We've got customers building mid-size robot joints who want to buy the gearing as a unit and add their own motor, so I'd like us to make a strain wave gear reducer, size 20, ratio 80. Plan on about 5,000 a year. It's a mid-priced product: not the cheapest, but not priced for space work either. It has to carry 34 N m rated and 74 N m at every start and stop, both ways. It also has to hold the arm by itself, with a tilting moment up to 187 N m. Backlash should be 10 arc seconds at most, and life 10,000 hours at rated torque with the motor at 2,000 rpm. Their motors give 0.7 N m continuous and 1.5 N m peak.

It has to drop into the joints they already have. One flange takes 12 M3 bolts on an 84 mm circle and centres in a 70 mm H7 bore on our unit. The opposite one takes 16 M3 bolts on 62 mm and centres on a 70 mm h7 diameter. The two mounting faces are 29 mm apart, and customers may hold either side still. The motor shaft is 8 mm with a 3 x 3 key, and it can sit up to 0.2 mm off centre. Keep the whole thing within 100 mm across, 42 mm long including anything that sticks out, and 0.9 kg. It ships greased and in one piece, and grease mustn't creep out between the turning halves. The customer's flanges close off the middle.

We're a normal gear and bearing shop: lathes, mills, gear cutting, broaching, grinding and a press room. Hardening, plating, wire erosion, castings, forgings, powder metal, plastics, rubber and sheet metal come from suppliers nearby, and catalogue parts are easy to get.

**Design reasoning**

**What the joint asks of the gear**

1. **Tooth counts.** The flexible gear (flexspline) gets 160 teeth and the rigid ring (circular spline) 162. With the ring held the ratio is 160/2 = 80. With the flexspline held it is 162/2 = 81, and customers may do either.
2. **Motor torque.** I assume 70% efficiency. At ratio 80, the harder case, rated load needs 34/(80 × 0.7) = 0.61 N m and peak load 74/(80 × 0.7) = 1.32 N m, against the motor's 0.7 and 1.5. That leaves little for friction, so preloads stay light.
3. **Fatigue.** Each input turn bends the flexspline twice. Over 10,000 hours at 2,000 rpm that is 2.4 thousand million bends, so it must be designed for endless life.

**A flexspline that reaches an 84 mm bolt circle**

4. **Hat, not cup.** A cup bolts up through its floor, inside the tube. On a circle of about 36 mm there, 74 N m becomes 4.1 kN, and another flange must still reach out to 84 mm. A hat turns its thin diaphragm outwards into a 3 mm rim on the 84 mm circle, where the force is 1.8 kN.
5. **Walls.** The tube is 0.3 mm thick. Its shear at 74 N m is 74,000/(2π × 24.7² × 0.3) = 64 MPa. The diaphragm thins to 0.185 mm at 58 mm across so that the tube can rock. Shear there is 76 MPa, the highest in these thin walls.
6. **Steel.** It is 42CrMo4, quenched and tempered to about 40 HRC before cutting, so no quench distorts the thin wall. I estimate that start-stop reversals at 74 N m swing the bend by 320 MPa each way, against about 395 MPa endurable. This needs a life test.

**Teeth that work in a 0.3 mm wave**

7. **Tooth form.** A stock module 0.3 hob, shifted out by 4.8 modules, cuts the flexspline's teeth on a blank turned to 51.2 mm across the tips. A module chosen to suit this diameter exactly would need a special hob.
8. **Engagement.** The cam lifts the flexspline 0.3 mm in radius. Over the balls the teeth go 0.325 mm into the ring on the long axis and pass with 0.275 mm to spare on the short one.
9. **Taper.** The tube cones as it deflects, so its mouth lifts more than the rear of its teeth. The hob cuts 0.07 mm deeper at the mouth and 0.045 mm shallower at the rear, so the teeth bear along their face.

**Holding 187 N m in the height that is left**

10. **Crossed rollers, not two ball bearings.** The 29 mm length, less the rim and the 7.5 mm circular spline flange, leaves 18.5 mm. Less a 5 mm seal, two ball rows would get under 7 mm of height each, so balls of about 4 mm that touch their tracks only at points. Thirty 6 mm rollers, alternately crossed on a 70 mm circle, take the moment in one row.
11. **Roller load.** About half the rollers carry at once, with a cosine spread. The worst sees 187/(0.707 × 0.035 × 7.5) = 1.0 kN. On a contact line of 4.6 mm that is about 1,600 MPa, against the 4,000 MPa usually allowed at standstill.
12. **Filling the track.** A split outer ring fills easily, but its joint then sets the preload. I keep the ring whole and load through a 9 mm radial hole. A plug closes it and is ground with the ring, so the track runs through without a step.
13. **Plug pin.** A roller on the plug pushes it out with up to 0.71 kN, which puts 50 MPa on its 3 mm pin in double shear. The flexspline rim traps the pin.
14. **Spacers.** Plastic buttons keep crossed neighbours from rubbing. Their 1.21 mm webs leave 2.06 mm of play in the train, and the last roller needs 1.89 mm to go in.

**A motor shaft that is off centre**

15. **Oldham coupling, not a rigid cam.** A 0.2 mm shaft error is two thirds of the wave, so a fixed cam would load one mesh zone and starve the other. Hub, Oldham disc and cam let the shaft sit 0.3 mm off centre each way.
16. **Lug play.** Each lug pair has 0.015 mm of play at 17 mm radius. Two pairs give 2 × 0.015/17 rad, or 364 arc seconds at the input and 4.5 at the output.
17. **Cam.** Its ground oval stretches a bought flexible ball bearing, 35.6 x 49.1 x 7.2 mm. The 0.01 mm press puts just under 60 MPa into the thin inner ring.

**Screws, seals and bought parts**

18. **Screws.** Four M3 screws hold each spline for shipping, all from the front: M3 x 8 in the circular spline, M3 x 20 in the flexspline. Heads behind the rim would stand 3 mm proud and keep a plain flange from seating, so the long screws pass through the outer ring into threads in the rim. They reach 2.5 mm into it and end 0.5 mm short of its rear face. Alone on the 62 mm circle the short ones would need 600 N of friction each at peak torque, more than an M3 gives. The customer's 16 bolts need 150 N each, so they carry the torque.
19. **Seals.** A 69 x 78 x 5 lip seal closes the gap between the turning rings. An O-ring seals each spline against its bearing ring.
20. **Also bought:** rollers, pins, circlip and grease. There is no wiring. The motor shaft fills the bore, so the joint's cables pass outside.

**Making 5,000 a year**

- **Outer and inner rings:** 100Cr6, turned from forged rings. They are drilled soft, and the inner one is tapped; then they are hardened through to 60 HRC and ground. A 1 mm groove at the root of each V clears the wheel.
- **Loading plug:** 100Cr6, turned, hardened and ground in its own ring.
- **Flexspline:** turned from tempered hollow bar, drilled and tapped while stiff, then thinned, hobbed and ground on a mandrel.
- **Circular spline:** sand-cast ductile iron, turned and broached. The broach passes right through, so the teeth also run through the spigot.
- **Input hub:** C45, turned and broached. Its slots are milled in from the rim and ground.
- **Oldham disc:** pressed and sintered steel; only the lug flanks are ground.
- **Cam:** 42CrMo4, turned, with oval and slots milled and ground.
- **Spacers:** moulded PA6, 150,000 a year.
- **Thrust washer:** blanked from hard spring steel strip.

**Putting it together and taking it apart**

1. Press two dowels into the outer ring and hold the inner ring level with the track. Feed in rollers and spacers, each roller square to the last.
2. Fit the plug with sealant, then its pin from the rear.
3. Press in the lip seal. Fit the small O-ring, the circular spline and its four screws.
4. Lay in the large O-ring. Push the flexspline onto the dowels from the rear, squeezing its mouth slightly, because its round tips are 0.05 mm wider than the circular spline's. Fit its four screws from the front. All eight screws get thread locker.
5. Press the bearing, bought packed with grease, onto the cam. Rollers, teeth, seal lip and Oldham lugs are greased as they go in. Stack disc, cam and washer on the hub and fit the circlip.
6. Push this set in from the front while turning it slowly.

The input set pulls out forwards for service. To open the roller track, remove the flexspline, drive the plug's pin out through the 2 mm hole in the front face, and draw the plug by its M3 thread.

**Check against the brief**

- **Ratio 80:** met with the circular spline held; 81 with the flexspline held.
- **34 and 74 N m:** to be tested. The flexspline's fatigue margin at 74 N m is narrow, an estimated 395/320 = 1.2, and it depends on the bar's hardness. I claim no shock torque above 74 N m.
- **187 N m tilting:** met by calculation at the worst roller, at the plug's pin (50 MPa, against about 240 for soft steel in shear) and at the customer's worst bolt, which sees 4 × 187/(16 × 0.062) = 750 N, against about 2,000 N of preload in a class 8.8 M3. Stiffness is to be tested.
- **Backlash, 10 arc seconds:** to be tested. The coupling uses 4.5, and splines and cam are paired by size so that the mesh closes. The 5.5 left allow 0.0085 mm of play at the motor's key, whose fit must be settled before release.
- **10,000 hours:** to be tested. I estimate about 11,500 for the flexible bearing.
- **Motor 0.7 and 1.5 N m:** 0.61 and 1.32 needed; the efficiency is to be tested.
- **Shaft 0.2 mm off centre:** met, 0.3 mm.
- **Flanges, pilots, shaft and 29 mm between faces:** met, with 12 holes on 84 mm and 70 H7 behind, 16 on 62 mm and 70 h7 in front, and 8 H7 with a 3 mm keyway. Nothing stands proud of the rear face, so a plain flange seats. The heads of the rim's screws stand on the outer ring between the customer's own bolts, 5.5 mm below the front mounting face. The rear flange's pilot may enter the rim by 2 mm at most, to stay off the diaphragm, and the hub stands 5 mm out at the front. The brief leaves out the pilot's length and the room for the hub, so both must be asked of the buyer.
- **Size:** met, 90 mm across (limit 100) and 34 mm long from rim to hub (limit 42).
- **Mass 0.9 kg:** met on an estimate of 0.80 kg.
- **Grease between the turning halves:** closed by the lip seal; leakage to be tested.
- **Ships greased and in one piece:** to be tested. Screws hold the splines to the rings, but only friction holds the input set in until it is on the motor shaft. If shaking shifts it, add a transport cap.
- **Mid price:** not costed; parts and shop hours must be priced first.
- **Input inertia:** a weak spot, estimated at 0.31 kg cm². The 43 mm hub flange alone adds about 0.08, and at peak load the given motor has only 1.5 − 1.32 = 0.18 N m left for it: 0.036 s to reach 2,000 rpm, and longer with the motor's own rotor. If the buyer needs quicker starts, that flange must shrink.
- **Holding:** the gear can be driven backwards, so an arm under gravity needs a brake on the motor. The customer's shaft must also fix the hub along the axis, both ways, against an estimated 1 N of thrust for each N m at the output. The brief names only a key: ask the buyer how the shaft does this, or the hub needs a clamp that isn't in the model.

design.py (build123d, millimetres) builds the pieces and their assembly, and ends with product, the parts list, where each made piece names the folder of its shop programs. Its other words: bodies: what moves as one, the first standing still; joins: how the copies of a body hold; joints: a tree, each at 0 in the pose drawn; flexible: thin and springy; couples: gears, screws, belts and cables; order: each copy with the way it comes from, and how far; show: about six seconds of the product at work; stands: false if it is held, hung or bolted down; mounted: what a wall, door or bench holds; hosted: borne by the machine named in part_of; part_of: the larger machine; yearly: how many are made in a year; spec: the ratings, loads, sizes and flows of such a product; aside: pushed off its place meanwhile.

FILE: design.py
"""Hat-type strain wave reducer, size 20, ratio 80: open unit with crossed roller bearing and Oldham input hub."""
import math

from build123d import *


# Fastening: M3 socket screws to ISO 4762
SCREW_D, SCREW_PITCH, SCREW_L = 3, 0.5, 8
RIM_SCREW_L = 20  # through the outer ring into the flexspline's rim, ending 0.5 short of the rear mounting face
HEAD_D, HEAD_H, SOCKET_AF, SOCKET_DEPTH = 5.5, 3, 2.5, 1.65
SCREWS = 4  # in each spline
BOLT_HOLE = 3.5
THREAD_DEPTH, CORE_DEPTH = 6.5, 8
DRILL_POINT = 140
EDGE = 0.4  # chamfer of outer edges and lead-ins
MOUTH = 0.2  # chamfer of holes and fine edges
LEAD_IN = 0.3  # chamfer of small seats and slots
PILOT_PLAY = 0.02  # on the diameter of the spline's spigot, the plug, and the dowels in the rim
CAM_PRESS, SEAL_PRESS = 0.01, 0.3  # on the diameter; the bearing's thin ring takes 57 MPa from it

# Gearing: stub involute teeth, relieved at their tips and along the face
FLEX_TEETH, SPLINE_TEETH = 160, 162
MODULE, PRESSURE_ANGLE, HOB_TIP_R = 0.3, 20, 0.11  # a stock hob, shifted out to the 50.8 tooth circle of size 20
FLEX_SHIFT, SPLINE_SHIFT = 4.8, 4.8  # over the balls the flanks close without play
FLEX_TIP_D, SPLINE_TIP_D, SPLINE_ROOT_D = 51.2, 51.15, 51.9
# Over the balls the cam lifts the flexspline by WAVE on its long axis, where the teeth then go in 0.325 deep,
# and lets it sink as much on its short axis, where the tips pass with 0.275 to spare.
WAVE = (SPLINE_TEETH - FLEX_TEETH) * MODULE / 2
# The tube cones: its mouth lifts 0.35 and the rear of the teeth 0.215. The teeth are hobbed on a taper that cancels this, so that they bear
# along their face: the hob stands REAR_RISE further out than over the balls up to TAPER_L from the mouth, and MOUTH_SINK further in at the mouth.
REAR_RISE, MOUTH_SINK, TAPER_L = 0.045, 0.07, 7
REAR_TIP_DROP = 0.1  # behind the taper the tips fall away, to enter the mesh freely
TIP_RELIEF, TIP_RELIEF_H = 0.015, 0.08  # the circular spline's tips are rounded where they pass the hob's root fillet
# Splines and cam are paired by size in steps of 0.002, for a light preload on the long axis; one size of each is drawn
RATIO = SPLINE_TEETH // (SPLINE_TEETH - FLEX_TEETH)  # 81 with the flexspline held; the rated 80 with the circular spline held

# Ratings at the output
RATED_TORQUE, PEAK_TORQUE, TILTING_MOMENT = 34, 74, 187  # N m
EFFICIENCY = 0.7

# Flexspline
OUTSIDE_D, LENGTH = 90, 29  # LENGTH lies between the two mounting faces
RIM_T, RIM_BORE = 3, 70  # output flange pilot, 70 H7
OUTER_CIRCLE, OUTER_BOLTS = 84, 12  # size 20 flange: 12 x M3 on 84
FLEX_BORE = 49.1
FLEX_HRC = 40  # its bar is quenched and tempered to this before it is cut
FLEX_WALL = 0.3  # of the tube, and of the diaphragm at the rim
# The diaphragm is waisted: its full ends carry the wave generator's thrust, and its thin middle lets the tube rock.
# Its rear face rises by DISH from the rim to the bore, and its front face by FOOT_RISE from the waist to the tube.
WAIST_D, DISH, FOOT_RISE = 58, 0.2, 0.25
BEND_R, ROOT_R = 1.5, 0.6
FACE_WIDTH, TOOTH_RAMP = 10, 1.5
# Two dowels in the outer ring centre and clock the rim; they have entered by 1 while the O-ring stands 0.35 proud.
DOWELS, DOWEL_L, DOWEL_PROUD = 2, 6, 1.6
RIM_SEAT_DEPTH, RIM_DRILL_DEPTH = 1.7, 2.2

# Crossed roller bearing
RING_H, RING_GAP = 17.5, 1
TRACK_D, TRACK_Z = 70, 6.5  # above the outer ring's rear face
ROLLERS, ROLLER_D, ROLLER_L, ROLLER_EDGE = 30, 6, 5.8, 0.3
TRACK_HALF = ROLLER_D / math.sqrt(2)  # from the rollers' centre to the tip of a V
RELIEF_W, RELIEF_REACH = 1, 4.3  # groove in the root of each V
OUTER_BORE, INNER_D = TRACK_D + RING_GAP, TRACK_D - RING_GAP
INNER_H, INNER_LIFT = 17.1, 1.4  # the inner ring clears the diaphragm
INNER_BORE, BEND_CLEAR, SEAT_DEPTH = 51.5, 1.5, 5
SEAL_LEAD_H = 1  # lead-in for the seal's lip
PLUG_D, PLUG_HEAD_D, PLUG_SINK, PLUG_SEAT_D, PLUG_SEAT_DEPTH = 9, 10.8, 0.35, 11, 1
PLUG_OFFSET = 1.9  # the pin lies to one side of the plug's axis and the puller thread to the other, so it fits one way round only
PULLER_DEPTH, PULLER_CORE_DEPTH = 3.2, 4  # M3
PIN_D, PIN_L, PIN_SINK = 3, 14, 0.3
PIN_HOLE_DEPTH, PIN_DRILL_D, PIN_DRILL_PAST, DRIFT_D = 14.5, 2.8, 0.8, 2
# The rollers' grade sets a light preload; one size is drawn
# Neighbouring rollers stand 1.28 apart. The webs leave the whole train 2.06 of play, of which the last roller needs 1.89 to go in.
SPACER_D, SPACER_L, SPACER_WEB = 5, 3.1, 1.21
SPACER_HOLE, SPACER_TROUGH_R, SPACER_DRAFT = 1.2, 3.1, 2
BIG_RING_BORE, BIG_RING_CORD, BIG_GROOVE_W, BIG_GROOVE_DEPTH = 74, 1.5, 2, 1.15  # O-ring 74 x 1.5

# Lip seal: a slim section that seal makers mould to order
SEAL_D, SEAL_W = 78, 5
SEAL_RIM, SEAL_DISH = 1.2, 0.3
SEAL_FACE_T, SEAL_LIP_T, SEAL_LIP_Z, SEAL_SQUEEZE = 1.4, 0.9, 1.2, 0.3
SEAL_MARKS, SEAL_MARK_CIRCLE, SEAL_MARK_L, SEAL_MARK_W, SEAL_MARK_DEPTH = 12, 73.5, 3, 0.7, 0.3
LIP_ROOM_D, LIP_ROOM_H = 75, 0.5

# Circular spline
SPLINE_D, SPLINE_T = 70, 7.5  # motor adapter pilot, 70 h7
INNER_CIRCLE, INNER_BOLTS = 62, 16  # size 20 flange: 16 x M3 on 62
COUNTERBORE_D, COUNTERBORE_DEPTH = 6, 3.7
SPIGOT_D, SPIGOT_H = 54, 3
SMALL_RING_CORD, SMALL_GROOVE_D, SMALL_GROOVE_DEPTH = 1, 56.8, 0.75  # O-ring 54 x 1

# Input hub and Oldham coupling
HUB_D, HUB_L, HUB_PROUD = 21, 20, 5
FLANGE_D, FLANGE_T, FLANGE_FILLET = 43, 3.2, 0.4
SHAFT_D, KEY_W, KEY_DEPTH = 8, 3, 1.4  # motor shaft 8 H7 with a 3 x 3 key to DIN 6885
SLOT_W, SLOT_FLOOR = 6, 11.2
DISC_D, DISC_BORE, DISC_T = 44, 24.4, 3.5
LUG_D, LUG_H, LUG_LEAD = 34, 2.7, 0.5
LUG_PLAY = 0.015  # lugs and slots are ground, and paired by size; both pairs together give the output 4.5 of its 10 arc seconds of backlash
END_PLAY = 0.1  # between the faces of the stack
FLOAT = 0.3  # of the hub each way, until it meets the cam's bore
CAM_H, CAM_SLOT_DEPTH, SHOULDER_D = 8, 3, 37.4
WASHER_D, WASHER_BORE, WASHER_T = 30, 21.2, 1
CLIP_GROOVE_D, CLIP_GROOVE_W, CLIP_T = 20, 1.3, 1.2  # circlip DIN 471, 21 x 1.2
CLIP_BACK, CLIP_TIP, CLIP_LUG, CLIP_HOLE = 2.7, 1.3, 4.1, 2
CLIP_GAP, CLIP_HOLE_ANGLE, CLIP_LUG_ANGLE, CLIP_FOOT_ANGLE = 5, 24, 35, 49

# Flexible ball bearing, 35.6 x 49.1 x 7.2; the diameters are those of the free, round bearing
BEARING_BORE, BEARING_W = 35.6, 7.2
BALLS, BALL_D, BALL_CIRCLE, RACE_R, RACE_DEPTH = 23, 4.5, 42.2, 2.3, 0.25
CAGE_T, CAGE_Z, CAGE_H, POCKET_D = 2.2, 0.3, 4.2, 4.6
GREASE_GAP = 0.05
RACE_INNER_D, RACE_OUTER_D = BALL_CIRCLE - BALL_D + 2 * RACE_DEPTH, BALL_CIRCLE + BALL_D - 2 * RACE_DEPTH

RIM_Z = 0
OUTER_Z = RIM_Z + RIM_T
INNER_Z = OUTER_Z + INNER_LIFT
SPLINE_Z = INNER_Z + INNER_H
HUB_Z = RIM_Z + LENGTH + HUB_PROUD - HUB_L
DISC_Z = HUB_Z + FLANGE_T + END_PLAY
CAM_Z = DISC_Z + DISC_T + END_PLAY
SHOULDER_H = CAM_H - BEARING_W
BEARING_Z = CAM_Z + SHOULDER_H
BALL_ROW = BEARING_Z + BEARING_W / 2 - RIM_Z  # above the flexspline's rear face
WASHER_Z = CAM_Z + CAM_H
CLIP_Z = WASHER_Z + WASHER_T + END_PLAY
CLIP_GROOVE_Z = CLIP_Z + CLIP_T - CLIP_GROOVE_W - HUB_Z  # above the hub's rear face

# Angles about the axis
PLUG_AT = 105  # also the flexspline's first gap
KEY_AT, CLIP_AT = -20, -16  # the keyway, and the circlip's gap
CREST_AT = KEY_AT + 90  # the cam's long axis
SPLINE_PITCHES = 27  # the circular spline stands so that its teeth face the flexspline's gaps on the cam's long axis
SPLINE_AT = CREST_AT + ((PLUG_AT - CREST_AT) * FLEX_TEETH + SPLINE_PITCHES * 360) / SPLINE_TEETH
OUTER_BOLT_AT = 180 / OUTER_BOLTS  # from the plug
RIM_SCREW_AT = 2 * OUTER_BOLT_AT  # from the plug
DOWEL_AT = 6 * OUTER_BOLT_AT  # from the plug
INNER_BOLT_AT = 180 / INNER_BOLTS  # from the first front screw

UPWARD = (Align.CENTER, Align.CENTER, Align.MIN)
DOWNWARD = (Align.CENTER, Align.CENTER, Align.MAX)
OUTWARD = (Align.MIN, Align.CENTER, Align.MIN)


def polar(radius, angle):
    return radius * math.cos(math.radians(angle)), radius * math.sin(math.radians(angle))


def corners(sketch, *points):
    """The vertices of a sketch that lie nearest to the points."""
    return [sketch.vertices().sort_by_distance(point)[0] for point in points]


def track_section(z):
    """The square that the rollers sweep, with the relief at the root of both Vs."""
    with BuildSketch(Plane.XZ) as section:
        with Locations((TRACK_D / 2, z)):
            Rectangle(ROLLER_D, ROLLER_D, rotation=45)
            Rectangle(2 * RELIEF_REACH, RELIEF_W)
    return section.sketch


def blind_hole(d, depth, core_d, core_depth, mouth=MOUTH, point_angle=DRILL_POINT):
    """A tapped or fitted hole that enters at z = 0 and runs toward -z, with its chamfer and the drill's point."""
    point = core_d / 2 * math.tan(math.radians(90 - point_angle / 2))
    with BuildPart() as hole:
        with BuildSketch(Plane.XZ):
            Polygon((0, 0), (0, -core_depth - point), (core_d / 2, -core_depth), (core_d / 2, -depth), (d / 2, -depth),
                    (d / 2, -mouth), (d / 2 + mouth, 0), align=None)
        revolve()
    return hole.part


def tapped_hole(depth=THREAD_DEPTH, core_depth=CORE_DEPTH):
    return blind_hole(SCREW_D, depth, SCREW_D - SCREW_PITCH, core_depth)


def pin_hole(depth):
    return blind_hole(PIN_D, depth, PIN_DRILL_D, depth + PIN_DRILL_PAST, LEAD_IN)


def flank(teeth, shift, low_d, high_d):
    """Three points up an involute flank, as (radius, angle from the middle of the tooth)."""
    def involute(angle):
        return math.tan(angle) - angle

    pressure = math.radians(PRESSURE_ANGLE)
    base_d = teeth * MODULE * math.cos(pressure)
    at_base = (math.pi / 2 + 2 * shift * math.tan(pressure)) / teeth + involute(pressure)
    return [(d / 2, math.degrees(at_base - involute(math.acos(base_d / d)))) for d in (low_d, (low_d + high_d) / 2, high_d)]


def spline_flank():
    """Five points up the side of a gap of the circular spline: the rounded tip, from just inside the bore, and then the involute."""
    start = SPLINE_TIP_D / 2 + TIP_RELIEF_H
    rounding = [(r, a + math.degrees(TIP_RELIEF * ((start - r) / TIP_RELIEF_H) ** 2 / r))
                for r, a in flank(SPLINE_TEETH, SPLINE_SHIFT, SPLINE_TIP_D - TIP_RELIEF_H, 2 * start)]
    return rounding + flank(SPLINE_TEETH, SPLINE_SHIFT, 2 * start, SPLINE_ROOT_D)[1:]


def spline_gap():
    """One gap of the circular spline, on +x."""
    rising, falling = [polar(r, -a) for r, a in spline_flank()], [polar(r, a) for r, a in spline_flank()[::-1]]
    with BuildPart() as gap:
        with BuildSketch(Plane.XY.offset(-SPIGOT_H)):
            with BuildLine():
                for side in (rising, falling):
                    ThreePointArc(*side[:3])
                    ThreePointArc(*side[2:])
                ThreePointArc(rising[-1], (SPLINE_ROOT_D / 2, 0), falling[0])
                Line(falling[-1], rising[0])
            make_face()
        extrude(amount=SPIGOT_H + SPLINE_T)
    return gap.part


def root_fillet(shift):
    """Four points on the curve that the hob's rounded tip leaves, from the root up to the involute, as (radius, angle from the middle of the gap)."""
    pressure, pitch_r = math.radians(PRESSURE_ANGLE), FLEX_TEETH * MODULE / 2
    rise = (shift - 1.25) * MODULE + HOB_TIP_R
    aside = math.pi * MODULE / 4 - (1.25 * MODULE - HOB_TIP_R) * math.tan(pressure) - HOB_TIP_R / math.cos(pressure)
    points = []
    for normal in (math.radians(angle) for angle in (70, 45, 30, PRESSURE_ANGLE)):
        across, out = rise / math.tan(normal) - HOB_TIP_R * math.cos(normal), pitch_r + rise - HOB_TIP_R * math.sin(normal)
        points.append((math.hypot(across, out), math.degrees((rise / math.tan(normal) + aside) / pitch_r - math.atan2(across, out))))
    return points


def flex_gap_section(z, rise):
    """One gap of the flexspline, on +x, as the hob cuts it when it stands so much further out than over the balls."""
    shift = FLEX_SHIFT + rise / MODULE
    root = root_fillet(shift)
    side = [(r, 180 / FLEX_TEETH - a) for r, a in flank(FLEX_TEETH, shift, 2 * root[-1][0], FLEX_TIP_D + 2 * rise + TIP_RELIEF_H)]
    rising, falling = [polar(r, -a) for r, a in side], [polar(r, a) for r, a in side[::-1]]
    with BuildSketch(Plane.XY.offset(z)) as section:
        with BuildLine():
            ThreePointArc(*rising)
            Line(rising[-1], falling[0])
            ThreePointArc(*falling)
            Spline(falling[-1], *(polar(r, a) for r, a in root[-2::-1]), *(polar(r, -a) for r, a in root[:-1]), rising[0])
        make_face()
    return section.sketch


def hob_path():
    """The hob's way along the teeth, as (height, how much further out it stands than over the balls)."""
    return [(LENGTH - FACE_WIDTH - TOOTH_RAMP, REAR_RISE), (LENGTH - TAPER_L, REAR_RISE), (BALL_ROW, 0), (LENGTH, -MOUTH_SINK)]


def flex_gap():
    with BuildPart() as gap:
        loft([flex_gap_section(z, rise) for z, rise in hob_path()], ruled=True)
    return gap.part


def oval(d):
    """The half axes of a ring of diameter d once it sits on the cam."""
    return d / 2 - WAVE, d / 2 + WAVE


def ball_centres():
    a, b = oval(BALL_CIRCLE)
    return [(a * x, b * y, BEARING_W / 2) for x, y in (polar(1, 90 + k * 360 / BALLS) for k in range(BALLS))]


def make_outer_ring():
    """Housing and outer track in one; the rear face is at z = 0 and the loading hole on +x."""
    seal_floor, seat = RING_H - SEAL_W, OUTSIDE_D / 2 - PLUG_SEAT_DEPTH
    with BuildPart() as ring:
        with BuildSketch(Plane.XZ) as section:
            Polygon((OUTER_BORE / 2, 0), (OUTSIDE_D / 2, 0), (OUTSIDE_D / 2, RING_H), (SEAL_D / 2, RING_H), (SEAL_D / 2, seal_floor),
                    (LIP_ROOM_D / 2, seal_floor), (LIP_ROOM_D / 2, seal_floor - LIP_ROOM_H), (OUTER_BORE / 2, seal_floor - LIP_ROOM_H), align=None)
            chamfer(corners(section, (OUTSIDE_D / 2, 0), (OUTSIDE_D / 2, RING_H), (SEAL_D / 2, RING_H)), EDGE)
            chamfer(corners(section, (OUTER_BORE / 2, 0)), MOUTH)
            with Locations((BIG_RING_BORE / 2, 0)):
                Rectangle(BIG_GROOVE_W, BIG_GROOVE_DEPTH, align=Align.MIN, mode=Mode.SUBTRACT)
        revolve()
        revolve(track_section(TRACK_Z), mode=Mode.SUBTRACT)
        with Locations((0, 0, RING_H)), PolarLocations(OUTER_CIRCLE / 2, OUTER_BOLTS, OUTER_BOLT_AT):
            CounterSinkHole(BOLT_HOLE / 2, BOLT_HOLE / 2 + MOUTH, counter_sink_angle=90)
        with Locations((0, 0, RING_H)), PolarLocations(OUTER_CIRCLE / 2, SCREWS, RIM_SCREW_AT):
            CounterSinkHole(BOLT_HOLE / 2, BOLT_HOLE / 2 + MOUTH, counter_sink_angle=90)
        with PolarLocations(OUTER_CIRCLE / 2, DOWELS, DOWEL_AT):
            add(pin_hole(DOWEL_L - DOWEL_PROUD), rotation=(180, 0, 0), mode=Mode.SUBTRACT)
        # Loading hole for the rollers, with a seat for its plug's head
        with BuildSketch(Plane.XY.offset(TRACK_Z)):
            Polygon((TRACK_D / 2, 0), (OUTSIDE_D / 2, 0), (OUTSIDE_D / 2, PLUG_SEAT_D / 2), (seat, PLUG_SEAT_D / 2),
                    (seat, PLUG_D / 2 + LEAD_IN), (seat - LEAD_IN, PLUG_D / 2), (TRACK_D / 2, PLUG_D / 2), align=None)
        revolve(axis=Axis((0, 0, TRACK_Z), (1, 0, 0)), mode=Mode.SUBTRACT)
        # The plug's pin goes in from the rear; a drift drives it out from the front
        with Locations((OUTER_CIRCLE / 2, PLUG_OFFSET)):
            add(pin_hole(PIN_HOLE_DEPTH), rotation=(180, 0, 0), mode=Mode.SUBTRACT)
            Hole(DRIFT_D / 2)
    return ring.part


def make_loading_plug():
    """It shuts the loading hole and carries the track across it; the origin is the middle of the roller circle."""
    # It is pinned into its own ring and ground with it, so that the track runs through without a step.
    nose, seat, tail, body = OUTER_BORE / 2, OUTSIDE_D / 2 - PLUG_SEAT_DEPTH, OUTSIDE_D / 2 - PLUG_SINK, (PLUG_D - PILOT_PLAY) / 2
    with BuildPart() as plug:
        with BuildSketch() as section:
            Polygon((nose, 0), (tail, 0), (tail, PLUG_HEAD_D / 2), (seat, PLUG_HEAD_D / 2), (seat, body), (nose, body), align=None)
            chamfer(corners(section, (nose, body)), LEAD_IN)
        revolve(axis=Axis.X)
        revolve(track_section(0), mode=Mode.SUBTRACT)
        with Locations((OUTER_CIRCLE / 2, PLUG_OFFSET)):
            Hole(PIN_D / 2)
        # A rod screwed in here pushes the plug home, turns it to meet the pin, and draws it out.
        with Locations((tail, -PLUG_OFFSET)):
            add(tapped_hole(PULLER_DEPTH, PULLER_CORE_DEPTH), rotation=(0, 90, 0), mode=Mode.SUBTRACT)
    return plug.part


def make_inner_ring():
    """Inner track, seal land and seat of the circular spline; the rear face is at z = 0."""
    step, groove_floor = (SPIGOT_D - INNER_BORE) / 2, INNER_H - SMALL_GROOVE_DEPTH
    with BuildPart() as ring:
        with BuildSketch(Plane.XZ) as section:
            Polygon((INNER_BORE / 2, 0), (INNER_D / 2, 0), (INNER_D / 2, INNER_H - SEAL_LEAD_H), (INNER_D / 2 - EDGE, INNER_H),
                    (SMALL_GROOVE_D / 2, INNER_H), (SMALL_GROOVE_D / 2, groove_floor), (SPIGOT_D / 2, groove_floor),
                    (SPIGOT_D / 2, INNER_H - SEAT_DEPTH), (INNER_BORE / 2, INNER_H - SEAT_DEPTH - step), align=None)
            chamfer(corners(section, (INNER_BORE / 2, 0)), BEND_CLEAR)
            chamfer(corners(section, (INNER_D / 2, 0)), EDGE)
            chamfer(corners(section, (SPIGOT_D / 2, groove_floor)), MOUTH)
        revolve()
        revolve(track_section(TRACK_Z - INNER_LIFT), mode=Mode.SUBTRACT)
        with Locations((0, 0, INNER_H)):
            with PolarLocations(INNER_CIRCLE / 2, INNER_BOLTS, INNER_BOLT_AT):
                add(tapped_hole(), mode=Mode.SUBTRACT)
            with PolarLocations(INNER_CIRCLE / 2, SCREWS):
                add(tapped_hole(), mode=Mode.SUBTRACT)
    return ring.part


def make_roller():
    with BuildPart() as roller:
        Cylinder(ROLLER_D / 2, ROLLER_L)
        chamfer(roller.edges().filter_by(GeomType.CIRCLE), ROLLER_EDGE)
    return roller.part


def make_spacer():
    """A button with two crossed troughs and a grease hole; it is moulded along z."""
    trough_z = SPACER_WEB / 2 + SPACER_TROUGH_R
    with BuildPart() as spacer:
        with BuildSketch():
            Circle(SPACER_D / 2)
        extrude(amount=SPACER_L / 2, both=True, taper=SPACER_DRAFT)
        with Locations(Location((0, 0, trough_z), (90, 0, 0)), Location((0, 0, -trough_z), (0, 90, 0))):
            Cylinder(SPACER_TROUGH_R, 2 * SPACER_D, mode=Mode.SUBTRACT)
        Hole(SPACER_HOLE / 2)
    return spacer.part


def make_lip_seal():
    """Its closed face looks outward; rim and lip are drawn free, into the rings that squeeze them."""
    outer, lip, heel = (SEAL_D + SEAL_PRESS) / 2, INNER_D / 2 - SEAL_SQUEEZE, INNER_D / 2 + EDGE
    face, under = SEAL_W - SEAL_DISH, SEAL_W - SEAL_FACE_T
    with BuildPart() as seal:
        with BuildSketch(Plane.XZ) as section:
            Polygon((outer - SEAL_RIM, 0), (outer, 0), (outer, SEAL_W), (outer - SEAL_RIM, SEAL_W), (outer - SEAL_RIM - SEAL_DISH, face),
                    (heel + SEAL_LIP_T, face), (heel + SEAL_LIP_T - SEAL_DISH, SEAL_W), (heel, SEAL_W), (heel, under), (lip, SEAL_LIP_Z),
                    (heel, SEAL_DISH), (heel + SEAL_LIP_T, SEAL_DISH), (heel + SEAL_LIP_T, under), (outer - SEAL_RIM, under), align=None)
            chamfer(corners(section, (outer, 0), (outer, SEAL_W)), EDGE)
        revolve()
        with BuildSketch(Plane.XY.offset(face)):
            with PolarLocations(SEAL_MARK_CIRCLE / 2, SEAL_MARKS):
                Rectangle(SEAL_MARK_W, SEAL_MARK_L)
        extrude(amount=-SEAL_MARK_DEPTH, mode=Mode.SUBTRACT)
    return seal.part


def make_circular_spline():
    """The rigid internal gear; the face that lies on the inner ring is at z = 0."""
    spigot, gap = (SPIGOT_D - PILOT_PLAY) / 2, spline_gap()
    with BuildPart() as spline:
        with BuildSketch(Plane.XZ) as section:
            Polygon((SPLINE_TIP_D / 2, -SPIGOT_H), (spigot, -SPIGOT_H), (spigot, 0), (SPLINE_D / 2, 0),
                    (SPLINE_D / 2, SPLINE_T), (SPLINE_TIP_D / 2, SPLINE_T), align=None)
            chamfer(corners(section, (SPLINE_D / 2, 0), (SPLINE_D / 2, SPLINE_T), (spigot, -SPIGOT_H)), EDGE)
            chamfer(corners(section, (SPLINE_TIP_D / 2, -SPIGOT_H), (SPLINE_TIP_D / 2, SPLINE_T)), MOUTH)
        revolve()
        with Locations((0, 0, SPLINE_T)):
            with PolarLocations(INNER_CIRCLE / 2, INNER_BOLTS, INNER_BOLT_AT):
                CounterSinkHole(BOLT_HOLE / 2, BOLT_HOLE / 2 + MOUTH, counter_sink_angle=90)
            with PolarLocations(INNER_CIRCLE / 2, SCREWS):
                CounterBoreHole(BOLT_HOLE / 2, COUNTERBORE_D / 2, COUNTERBORE_DEPTH)
                CounterSinkHole(COUNTERBORE_D / 2, COUNTERBORE_D / 2 + MOUTH, COUNTERBORE_DEPTH, counter_sink_angle=90)
        with PolarLocations(0, SPLINE_TEETH, 180 / SPLINE_TEETH):
            add(gap, mode=Mode.SUBTRACT)
    return spline.part


def make_flexspline():
    """Rim, diaphragm, tube and teeth in one; the rear face is at z = 0."""
    # Drawn round, as it comes off the machines; in the unit the wave generator springs its mouth oval and into mesh
    bore, tips, gap = FLEX_BORE / 2, FLEX_TIP_D / 2, flex_gap()
    tube, floor, band = bore + FLEX_WALL, RIM_T - FLEX_WALL, LENGTH - FACE_WIDTH
    with BuildPart() as flexspline:
        with BuildSketch(Plane.XZ) as section:
            Polygon((RIM_BORE / 2, 0), (OUTSIDE_D / 2, 0), (OUTSIDE_D / 2, RIM_T), (WAIST_D / 2, RIM_T), (tube, RIM_T + FOOT_RISE),
                    (tube, band - TOOTH_RAMP), (tips - REAR_TIP_DROP, band), (tips, LENGTH - TAPER_L), (tips, BALL_ROW), (tips - MOUTH_SINK, LENGTH),
                    (bore, LENGTH), (bore, floor + DISH), (RIM_BORE / 2, floor), align=None)
            fillet(corners(section, (bore, floor + DISH)), BEND_R)
            fillet(corners(section, (tube, RIM_T + FOOT_RISE)), BEND_R - FLEX_WALL)
            fillet(corners(section, (RIM_BORE / 2, floor)), ROOT_R)
            chamfer(corners(section, (RIM_BORE / 2, 0), (OUTSIDE_D / 2, 0), (OUTSIDE_D / 2, RIM_T)), EDGE)
            chamfer(corners(section, (tips, LENGTH), (bore, LENGTH)), MOUTH)
        revolve()
        with PolarLocations(OUTER_CIRCLE / 2, OUTER_BOLTS, OUTER_BOLT_AT), Locations(Rotation(180, 0, 0)):
            CounterSinkHole(BOLT_HOLE / 2, BOLT_HOLE / 2 + MOUTH, counter_sink_angle=90)
        # Tapped right through, for the screws from the front
        with PolarLocations(OUTER_CIRCLE / 2, SCREWS, RIM_SCREW_AT), Locations(Rotation(180, 0, 0)):
            CounterSinkHole(SCREW_D / 2, SCREW_D / 2 + MOUTH, counter_sink_angle=90)
        with Locations((0, 0, RIM_T)), PolarLocations(OUTER_CIRCLE / 2, DOWELS, DOWEL_AT):
            add(blind_hole(PIN_D + PILOT_PLAY, RIM_SEAT_DEPTH, PIN_DRILL_D, RIM_DRILL_DEPTH, LEAD_IN, 180), mode=Mode.SUBTRACT)
        with PolarLocations(0, FLEX_TEETH):
            add(gap, mode=Mode.SUBTRACT)
    return flexspline.part


def slot_section(plane, depth):
    """An Oldham slot with its lead-in; the mouth lies on the plane's x axis, and the slot runs in along its y."""
    half = [(SLOT_W / 2 + LEAD_IN, 0), (SLOT_W / 2, LEAD_IN), (SLOT_W / 2, depth)]
    with BuildSketch(plane) as section:
        Polygon(*half, *((-x, y) for x, y in half[::-1]), align=None)
    return section.sketch


def make_input_hub():
    """The rear face is at z = 0, the keyway on +x and the Oldham slots along y."""
    with BuildPart() as hub:
        with BuildSketch(Plane.XZ) as section:
            Polygon((SHAFT_D / 2, 0), (FLANGE_D / 2, 0), (FLANGE_D / 2, FLANGE_T), (HUB_D / 2, FLANGE_T), (HUB_D / 2, HUB_L), (SHAFT_D / 2, HUB_L), align=None)
            fillet(corners(section, (HUB_D / 2, FLANGE_T)), FLANGE_FILLET)
            chamfer(corners(section, (HUB_D / 2, HUB_L), (SHAFT_D / 2, HUB_L), (SHAFT_D / 2, 0)), EDGE)
            chamfer(corners(section, (FLANGE_D / 2, 0), (FLANGE_D / 2, FLANGE_T)), MOUTH)
            with Locations((CLIP_GROOVE_D / 2, CLIP_GROOVE_Z)):
                Rectangle(HUB_D - CLIP_GROOVE_D, CLIP_GROOVE_W, align=Align.MIN, mode=Mode.SUBTRACT)
        revolve()
        Box(SHAFT_D / 2 + KEY_DEPTH, KEY_W, HUB_L, align=OUTWARD, mode=Mode.SUBTRACT)
        for side in (1, -1):
            extrude(slot_section(Plane((0, side * SLOT_FLOOR, FLANGE_T), (side, 0, 0), (0, side, 0)), FLANGE_T), FLANGE_D / 2, mode=Mode.SUBTRACT)
    return hub.part


def make_oldham_disc():
    """Its rear face is at z = 0; the lugs for the hub lie along y, those for the cam along x."""
    with BuildPart() as disc:
        with BuildSketch():
            Circle(DISC_D / 2)
        extrude(amount=DISC_T)
        for plane in (Plane.XZ.rotated((180, 0, 0)), Plane.YZ.shift_origin((0, 0, DISC_T))):
            with BuildPart():
                with BuildSketch(plane) as section:
                    Rectangle(SLOT_W - LUG_PLAY, LUG_H, align=(Align.CENTER, Align.MIN))
                    chamfer(section.vertices().group_by(Axis.Y)[-1], LUG_LEAD)
                extrude(amount=DISC_D / 2, both=True)
                Cylinder(LUG_D / 2, DISC_D, rotation=(0, 0, 45), mode=Mode.INTERSECT)
        Hole(DISC_BORE / 2)
    return disc.part


def make_cam():
    """The rear face is at z = 0, the long axis of the oval along y and the Oldham slots along x."""
    with BuildPart() as cam:
        Cylinder(SHOULDER_D / 2, SHOULDER_H, align=UPWARD)
        with BuildSketch():
            Ellipse(*oval(BEARING_BORE + CAM_PRESS))
        extrude(amount=CAM_H)
        Hole(HUB_D / 2 + FLOAT)
        chamfer(cam.faces().sort_by(Axis.Z)[-1].edges(), LEAD_IN)
        chamfer(cam.faces().sort_by(Axis.Z)[0].inner_wires().edges(), EDGE)
        extrude(slot_section(Plane.YZ, CAM_SLOT_DEPTH), SHOULDER_D, both=True, mode=Mode.SUBTRACT)
    return cam.part


def make_thrust_washer():
    with BuildPart() as washer:
        Cylinder(WASHER_D / 2, WASHER_T, align=UPWARD)
        Hole(WASHER_BORE / 2)
    return washer.part


def make_circlip():
    """The gap is on +x."""
    bore, shift = CLIP_GROOVE_D / 2, (CLIP_BACK - CLIP_TIP) / 2
    with BuildPart() as clip:
        with BuildSketch():
            with BuildLine():
                lugs = CenterArc((0, 0), bore + CLIP_LUG, -CLIP_LUG_ANGLE, 2 * CLIP_LUG_ANGLE)
                Polyline(lugs @ 1, polar(bore + CLIP_TIP, CLIP_FOOT_ANGLE), (0, 0), polar(bore + CLIP_TIP, -CLIP_FOOT_ANGLE), lugs @ 0)
            make_face()
            with Locations((-shift, 0)):
                Circle(bore + CLIP_BACK - shift)
            Circle(bore, mode=Mode.SUBTRACT)
            Rectangle(HUB_D, CLIP_GAP, align=(Align.MIN, Align.CENTER), mode=Mode.SUBTRACT)
            with Locations(*(polar(bore + CLIP_LUG / 2, side * CLIP_HOLE_ANGLE) for side in (1, -1))):
                Circle(CLIP_HOLE / 2, mode=Mode.SUBTRACT)
        extrude(amount=CLIP_T)
    return clip.part


def bearing_ring(bore, outside, race_d, wave=0):
    """A ring of the flexible bearing; with a wave it is stretched oval by so much."""
    with BuildPart() as ring:
        with BuildSketch(Plane.XZ) as section:
            with Locations((bore / 2, 0)):
                Rectangle((outside - bore) / 2, BEARING_W, align=Align.MIN)
            chamfer(section.vertices(), MOUTH)
            with Locations((race_d / 2, BEARING_W / 2)):
                Circle(RACE_R, mode=Mode.SUBTRACT)
        revolve()
        if wave:
            stretch = 2 * wave / bore
            scale(by=(1 - stretch, 1 + stretch, 1), about=(0, 0, 0))
    return ring.part


def make_bearing_inner_ring():
    """Oval, as it sits on the cam."""
    return bearing_ring(BEARING_BORE, RACE_INNER_D, BALL_CIRCLE - BALL_D + 2 * RACE_R, WAVE)


def make_bearing_outer_ring():
    """It stands and flexes with the flexspline."""
    # Drawn round like the flexspline, so the balls reach WAVE into it on the cam's long axis
    return bearing_ring(RACE_OUTER_D, FLEX_BORE, BALL_CIRCLE + BALL_D - 2 * RACE_R)


def make_ball():
    with BuildPart() as ball:
        Sphere(BALL_D / 2)
    return ball.part


def between_rings(inside, outside, z, height, pocket_d):
    """An oval band in the flexible bearing, with a pocket for each ball."""
    with BuildPart() as band:
        with BuildSketch(Plane.XY.offset(z)):
            Ellipse(*outside)
            Ellipse(*inside, mode=Mode.SUBTRACT)
        extrude(amount=height)
        with Locations(*ball_centres()):
            Sphere(pocket_d / 2, mode=Mode.SUBTRACT)
    return band.part


def make_cage():
    """A crown cage, snapped onto the balls from the rear."""
    return between_rings(oval(BALL_CIRCLE - CAGE_T), oval(BALL_CIRCLE + CAGE_T), CAGE_Z, CAGE_H, POCKET_D)


def make_grease():
    """The fill in front of the cage, struck off just under the bearing's face."""
    # Teeth, rollers, seal lip and Oldham lugs are greased as well; only this fill is drawn
    floor = CAGE_Z + CAGE_H
    return between_rings(oval(RACE_INNER_D + GREASE_GAP), (RACE_OUTER_D / 2 - GREASE_GAP,) * 2, floor, BEARING_W - GREASE_GAP - floor, BALL_D)


def make_screw(length):
    """ISO 4762; the origin is the middle of the face under the head."""
    with BuildPart() as screw:
        Cylinder(HEAD_D / 2, HEAD_H, align=UPWARD)
        Cylinder(SCREW_D / 2, length, align=DOWNWARD)
        ends = screw.edges().filter_by(GeomType.CIRCLE).sort_by(Axis.Z)
        chamfer([ends[0], ends[-1]], HEAD_H / 10)
        with BuildSketch(Plane.XY.offset(HEAD_H)):
            RegularPolygon(SOCKET_AF / 2, 6, major_radius=False)
        extrude(amount=-SOCKET_DEPTH, mode=Mode.SUBTRACT)
    return screw.part


def make_pin(length):
    with BuildPart() as pin:
        Cylinder(PIN_D / 2, length, align=UPWARD)
        chamfer(pin.edges().filter_by(GeomType.CIRCLE), PIN_D / 10)
    return pin.part


def make_o_ring(bore, cord):
    with BuildPart() as ring:
        Torus((bore + cord) / 2, cord / 2)
    return ring.part


def at(z, angle=0):
    return Location((0, 0, z), (0, 0, angle))


# Rollers and spacers alternate round the track, starting from the loading hole; each roller lies square to the last.
ROLLER_STEP = 360 / ROLLERS
ROLLER_ANGLES = [(k + 1) * ROLLER_STEP for k in range(ROLLERS)]
SPACER_ANGLES = [angle - ROLLER_STEP / 2 for angle in ROLLER_ANGLES]
# A spacer beds on the shortest line between its two rollers' axes, which lies inside the roller circle and leans about the radius.
SKEW = math.sin(math.radians(ROLLER_STEP / 2))
SPACER_CIRCLE = TRACK_D * math.cos(math.radians(ROLLER_STEP / 2)) / (1 + SKEW ** 2)
SPACER_LEAN = math.degrees(math.atan(SKEW))

if __name__ == "__main__":
    roller, spacer, ball, dowel = make_roller(), make_spacer(), make_ball(), make_pin(DOWEL_L)
    screw, rim_screw = make_screw(SCREW_L), make_screw(RIM_SCREW_L)
    track, bearing = at(OUTER_Z + TRACK_Z, PLUG_AT), at(BEARING_Z, KEY_AT)
    roller_places = [track * at(0, a) * Location((TRACK_D / 2, 0, 0), (0, 45 + 90 * k, 0)) for k, a in enumerate(ROLLER_ANGLES)]
    spacer_places = [track * at(0, a) * Location((SPACER_CIRCLE / 2, 0, 0), (90 - SPACER_LEAN * (-1) ** k, 0, 45 + 90 * k)) for k, a in enumerate(SPACER_ANGLES)]
    rim_places = [at(OUTER_Z + RING_H) * place for place in PolarLocations(OUTER_CIRCLE / 2, SCREWS, PLUG_AT + RIM_SCREW_AT)]
    dowel_places = [at(OUTER_Z - DOWEL_PROUD) * place for place in PolarLocations(OUTER_CIRCLE / 2, DOWELS, PLUG_AT + DOWEL_AT)]
    front_places = [at(SPLINE_Z + SPLINE_T - COUNTERBORE_DEPTH) * place for place in PolarLocations(INNER_CIRCLE / 2, SCREWS, SPLINE_AT)]
    assembly = Compound(children=[
        at(OUTER_Z, PLUG_AT) * make_outer_ring(),  # Outer ring-1
        at(INNER_Z, SPLINE_AT) * make_inner_ring(),  # Inner ring-1
        *[place * roller for place in roller_places],  # Roller
        *[place * spacer for place in spacer_places],  # Spacer
        track * make_loading_plug(),  # Loading plug-1
        at(OUTER_Z + PIN_SINK, PLUG_AT) * Location((OUTER_CIRCLE / 2, PLUG_OFFSET, 0)) * make_pin(PIN_L),  # Plug pin-1
        *[place * dowel for place in dowel_places],  # Dowel
        at(OUTER_Z + RING_H - SEAL_W) * make_lip_seal(),  # Lip seal-1
        at(SPLINE_Z - SMALL_GROOVE_DEPTH / 2) * make_o_ring(SPIGOT_D, SMALL_RING_CORD),  # Spline O-ring-1
        at(SPLINE_Z, SPLINE_AT) * make_circular_spline(),  # Circular spline-1
        *[place * screw for place in front_places],  # Front screw
        at(OUTER_Z + BIG_GROOVE_DEPTH / 2) * make_o_ring(BIG_RING_BORE, BIG_RING_CORD),  # Rim O-ring-1
        at(RIM_Z, PLUG_AT) * make_flexspline(),  # Flexspline-1
        *[place * rim_screw for place in rim_places],  # Rim screw
        at(HUB_Z, KEY_AT) * make_input_hub(),  # Input hub-1
        at(DISC_Z, KEY_AT) * make_oldham_disc(),  # Oldham disc-1
        at(CAM_Z, KEY_AT) * make_cam(),  # Cam-1
        bearing * make_bearing_inner_ring(),  # Bearing inner ring-1
        bearing * make_bearing_outer_ring(),  # Bearing outer ring-1
        *[bearing * Location(centre) * ball for centre in ball_centres()],  # Ball
        bearing * make_cage(),  # Cage-1
        bearing * make_grease(),  # Grease-1
        at(WASHER_Z) * make_thrust_washer(),  # Thrust washer-1
        at(CLIP_Z, CLIP_AT) * make_circlip(),  # Circlip-1
    ])


def copies(name, count):
    return [f"{name}-{k + 1}" for k in range(count)]


def loaded(copy, angle):
    """A roller or spacer goes in through the loading hole and is pushed round the track to its place."""
    return {"put": [copy], "turn": {"at": [0, 0, 0], "axis": UP, "angle": -angle if angle <= 180 else 360 - angle}, "from": THROUGH_PLUG, "travel": 20}


def driven(turns):
    """The input after so many turns; the rollers go round at half the output's speed."""
    return {"input": 360 * turns, "roller train": 180 * turns / RATIO}


UP, DOWN = [0, 0, 1], [0, 0, -1]
BRIGHT, SATIN, DARK = "#d0d1d3 steel", "#aeb0b3 steel", "#6c6c6e steel"  # bare and oiled
THROUGH_PLUG = [*polar(1, PLUG_AT), 0]
# The track is filled from its far side; the train is then closed up by its play, so that the last roller passes between two spacers.
TRAIN = sorted([*zip(copies("Roller", ROLLERS), ROLLER_ANGLES), *zip(copies("Spacer", ROLLERS), SPACER_ANGLES)], key=lambda item: abs(item[1] - 180))
SPREAD = (SPACER_L - SPACER_WEB) / 2
FLEXIBLE_BEARING = f"flexible ball bearing {BEARING_BORE} x {FLEX_BORE} x {BEARING_W}, P5, packed with lithium grease"
BEARING_PARTS = ["Bearing inner ring-1", "Bearing outer ring-1", "Cage-1", "Grease-1", *copies("Ball", BALLS)]

product = {
    "name": "Strain wave reducer, hat type, size 20, ratio 80",
    "yearly": 5000,
    "part_of": "robot joint",
    "stands": False,
    "mounted": ["Flexspline-1", "Outer ring-1"],
    "pieces": {
        "Outer ring": {"folder": "outer_ring", "material": "bearing steel 100Cr6", "finish": BRIGHT},
        "Inner ring": {"folder": "inner_ring", "material": "bearing steel 100Cr6", "finish": BRIGHT},
        "Loading plug": {"folder": "loading_plug", "material": "bearing steel 100Cr6", "finish": BRIGHT},
        "Spacer": {"folder": "spacer", "material": "PA6", "finish": "white plastic"},
        "Circular spline": {"folder": "circular_spline", "material": "ductile iron", "finish": SATIN},
        "Flexspline": {"folder": "flexspline", "material": "alloy steel 42CrMo4", "finish": BRIGHT},
        "Input hub": {"folder": "input_hub", "material": "steel C45", "finish": BRIGHT},
        "Oldham disc": {"folder": "oldham_disc", "material": "sintered steel", "finish": "steel"},
        "Cam": {"folder": "cam", "material": "alloy steel 42CrMo4", "finish": SATIN},
        "Thrust washer": {"folder": "thrust_washer", "material": "spring steel", "finish": DARK},
        "Roller": {"bought": f"cylindrical roller {ROLLER_D} x {ROLLER_L}, graded", "material": "bearing steel 100Cr6", "finish": "steel", "grams": 1.3},
        "Plug pin": {"bought": f"ISO2338 {PIN_D}x{PIN_L}"},
        "Dowel": {"bought": f"ISO2338 {PIN_D}x{DOWEL_L}"},
        "Lip seal": {"bought": f"radial lip seal {INNER_D} x {SEAL_D} x {SEAL_W}, NBR on a steel case", "material": "rubber NBR", "finish": "black rubber", "grams": 8},
        "Spline O-ring": {"bought": f"ORING {SPIGOT_D}x{SMALL_RING_CORD}", "material": "rubber NBR"},
        "Rim O-ring": {"bought": f"ORING {BIG_RING_BORE}x{BIG_RING_CORD}", "material": "rubber NBR"},
        # All eight screws are set with thread locker, which the joins leave out
        "Front screw": {"bought": f"ISO4762 M{SCREW_D}x{SCREW_L}", "finish": "zinc steel"},
        "Rim screw": {"bought": f"ISO4762 M{SCREW_D}x{RIM_SCREW_L}", "finish": "zinc steel"},
        "Bearing inner ring": {"bought": FLEXIBLE_BEARING, "material": "bearing steel 100Cr6", "finish": BRIGHT, "grams": 8},
        "Bearing outer ring": {"bought": FLEXIBLE_BEARING, "material": "bearing steel 100Cr6", "finish": BRIGHT, "grams": 12},
        "Ball": {"bought": FLEXIBLE_BEARING, "material": "bearing steel 100Cr6", "finish": "steel", "grams": 0.37},
        "Cage": {"bought": FLEXIBLE_BEARING, "material": "PA6", "finish": "#b58b4c plastic", "grams": 0.7},
        "Grease": {"bought": FLEXIBLE_BEARING, "material": "grease", "finish": "#f2f03c plastic", "grams": 1.2},
        "Circlip": {"bought": f"circlip DIN 471 {HUB_D} x {CLIP_T}", "material": "spring steel", "finish": "blackened steel", "grams": 1.4, "flexible": True},
    },
    "bodies": {
        "housing": ["Outer ring-1"],
        "output": ["Inner ring-1", "Circular spline-1", "Spline O-ring-1", *copies("Front screw", SCREWS)],
        "rollers": [*copies("Roller", ROLLERS), *copies("Spacer", ROLLERS)],
        "wave generator": ["Cam-1", "Bearing inner ring-1", "Cage-1", "Grease-1", *copies("Ball", BALLS)],
        "disc": ["Oldham disc-1"],
        "hub": ["Input hub-1", "Thrust washer-1", "Circlip-1"],
    },
    "joins": [
        # Anaerobic sealant shuts the loading hole against grease; the pin, which the flexspline's rim traps, holds the plug.
        ["Loading plug-1", "Outer ring-1", "glue"],
        *[[dowel, "Outer ring-1", "press"] for dowel in copies("Dowel", DOWELS)],
        ["Lip seal-1", "Outer ring-1", "press"],
        ["Bearing inner ring-1", "Cam-1", "press"],
        ["Circlip-1", "Input hub-1", "snap"],
    ],
    "joints": [
        # The motor's shaft, which belongs to the robot, is keyed into the hub and sets the wave generator along the axis.
        {"name": "input", "type": "hinge", "on": "housing", "moves": "wave generator", "at": [0, 0, BEARING_Z + BEARING_W / 2], "axis": UP, "hosted": True},
        {"name": "output", "type": "hinge", "on": "housing", "moves": "output", "at": [0, 0, OUTER_Z + TRACK_Z], "axis": UP},
        {"name": "roller train", "type": "hinge", "on": "housing", "moves": "rollers", "at": [0, 0, OUTER_Z + TRACK_Z], "axis": UP},
        {"name": "disc float", "type": "slide", "on": "wave generator", "moves": "disc", "at": [0, 0, CAM_Z], "axis": [*polar(1, KEY_AT), 0], "range": [-FLOAT, FLOAT]},
        {"name": "hub float", "type": "slide", "on": "disc", "moves": "hub", "at": [0, 0, DISC_Z], "axis": [*polar(1, KEY_AT + 90), 0], "range": [-FLOAT, FLOAT]},
    ],
    # Cam, flexible bearing, flexspline, circular spline: the output gains two of its teeth for each turn of the input.
    "couples": [{"follows": "output", "drive": "input", "ratio": 1 / RATIO, "between": ["Circular spline-1", "Cam-1"]}],
    "order": [
        {"put": ["Outer ring-1"]},
        {"put": copies("Dowel", DOWELS), "from": DOWN, "travel": 10},
        # A fixture holds the inner ring level with the track while it is filled.
        {"put": ["Inner ring-1"], "from": UP, "travel": 25},
        *[loaded(copy, angle) for copy, angle in TRAIN[:-1]],
        {"put": [f"Roller-{ROLLERS}"], "from": THROUGH_PLUG, "travel": 20,
         "aside": {"Spacer-1": [*polar(SPREAD, PLUG_AT + 90), 0], f"Spacer-{ROLLERS}": [*polar(SPREAD, PLUG_AT - 90), 0]}},
        {"put": ["Loading plug-1"], "from": THROUGH_PLUG, "travel": 15},
        {"put": ["Plug pin-1"], "from": DOWN, "travel": 20},
        {"put": ["Lip seal-1"], "from": UP, "travel": 15},
        {"put": ["Spline O-ring-1"], "from": UP, "travel": 10},
        {"put": ["Circular spline-1"], "from": UP, "travel": 15},
        {"put": copies("Front screw", SCREWS), "from": UP, "travel": 15},
        {"put": ["Rim O-ring-1"], "from": DOWN, "travel": 10},
        {"put": ["Flexspline-1"], "from": DOWN, "travel": 35},
        {"put": copies("Rim screw", SCREWS), "from": UP, "travel": 25},
        {"group": "cam set", "steps": [
            {"put": ["Cam-1"]},
            {"put": BEARING_PARTS, "from": UP, "travel": 15}]},
        {"group": "wave generator set", "steps": [
            {"put": ["Input hub-1"]},
            {"put": ["Oldham disc-1"], "from": UP, "travel": 25},
            {"put": ["@cam set"], "from": UP, "travel": 20},
            {"put": ["Thrust washer-1"], "from": UP, "travel": 10},
            {"put": ["Circlip-1"], "from": UP, "travel": 10}]},
        {"put": ["@wave generator set"], "from": UP, "travel": 25},
    ],
    "show": [
        *[{"move": {slide: to}, "seconds": 0.2} for slide in ("disc float", "hub float") for to in (FLOAT, 0)],
        {"move": driven(1), "seconds": 1.7},
        {"move": driven(RATIO / 2), "seconds": 3.5, "steady": True},
    ],
    "spec": {
        "grams": 800,
        "size": [OUTSIDE_D, OUTSIDE_D, HUB_Z + HUB_L],
        "mates": [["Flexspline-1", f"PCD {OUTER_CIRCLE}"], ["Outer ring-1", f"PCD {OUTER_CIRCLE}"], ["Circular spline-1", f"PCD {INNER_CIRCLE}"]],
        "work": [{"drive": "input", "by": "motor", "out": "output", "travel": 360 / RATIO, "newtons": 1000 * RATED_TORQUE,
                  "rated": 1000 * RATED_TORQUE / RATIO / EFFICIENCY}],  # no motor is fitted: this is what the robot's must give
        "loads": [{"joint": "output", "newton_metres": PEAK_TORQUE},
                  *[{"on": "Circular spline-1", "newtons": 1000 * TILTING_MOMENT / INNER_CIRCLE, "way": [0, 0, side], "at": [side * INNER_CIRCLE / 2, 0, RIM_Z + LENGTH]}
                    for side in (1, -1)]],  # the tilting moment, as a couple across the bolt circle
    },
}
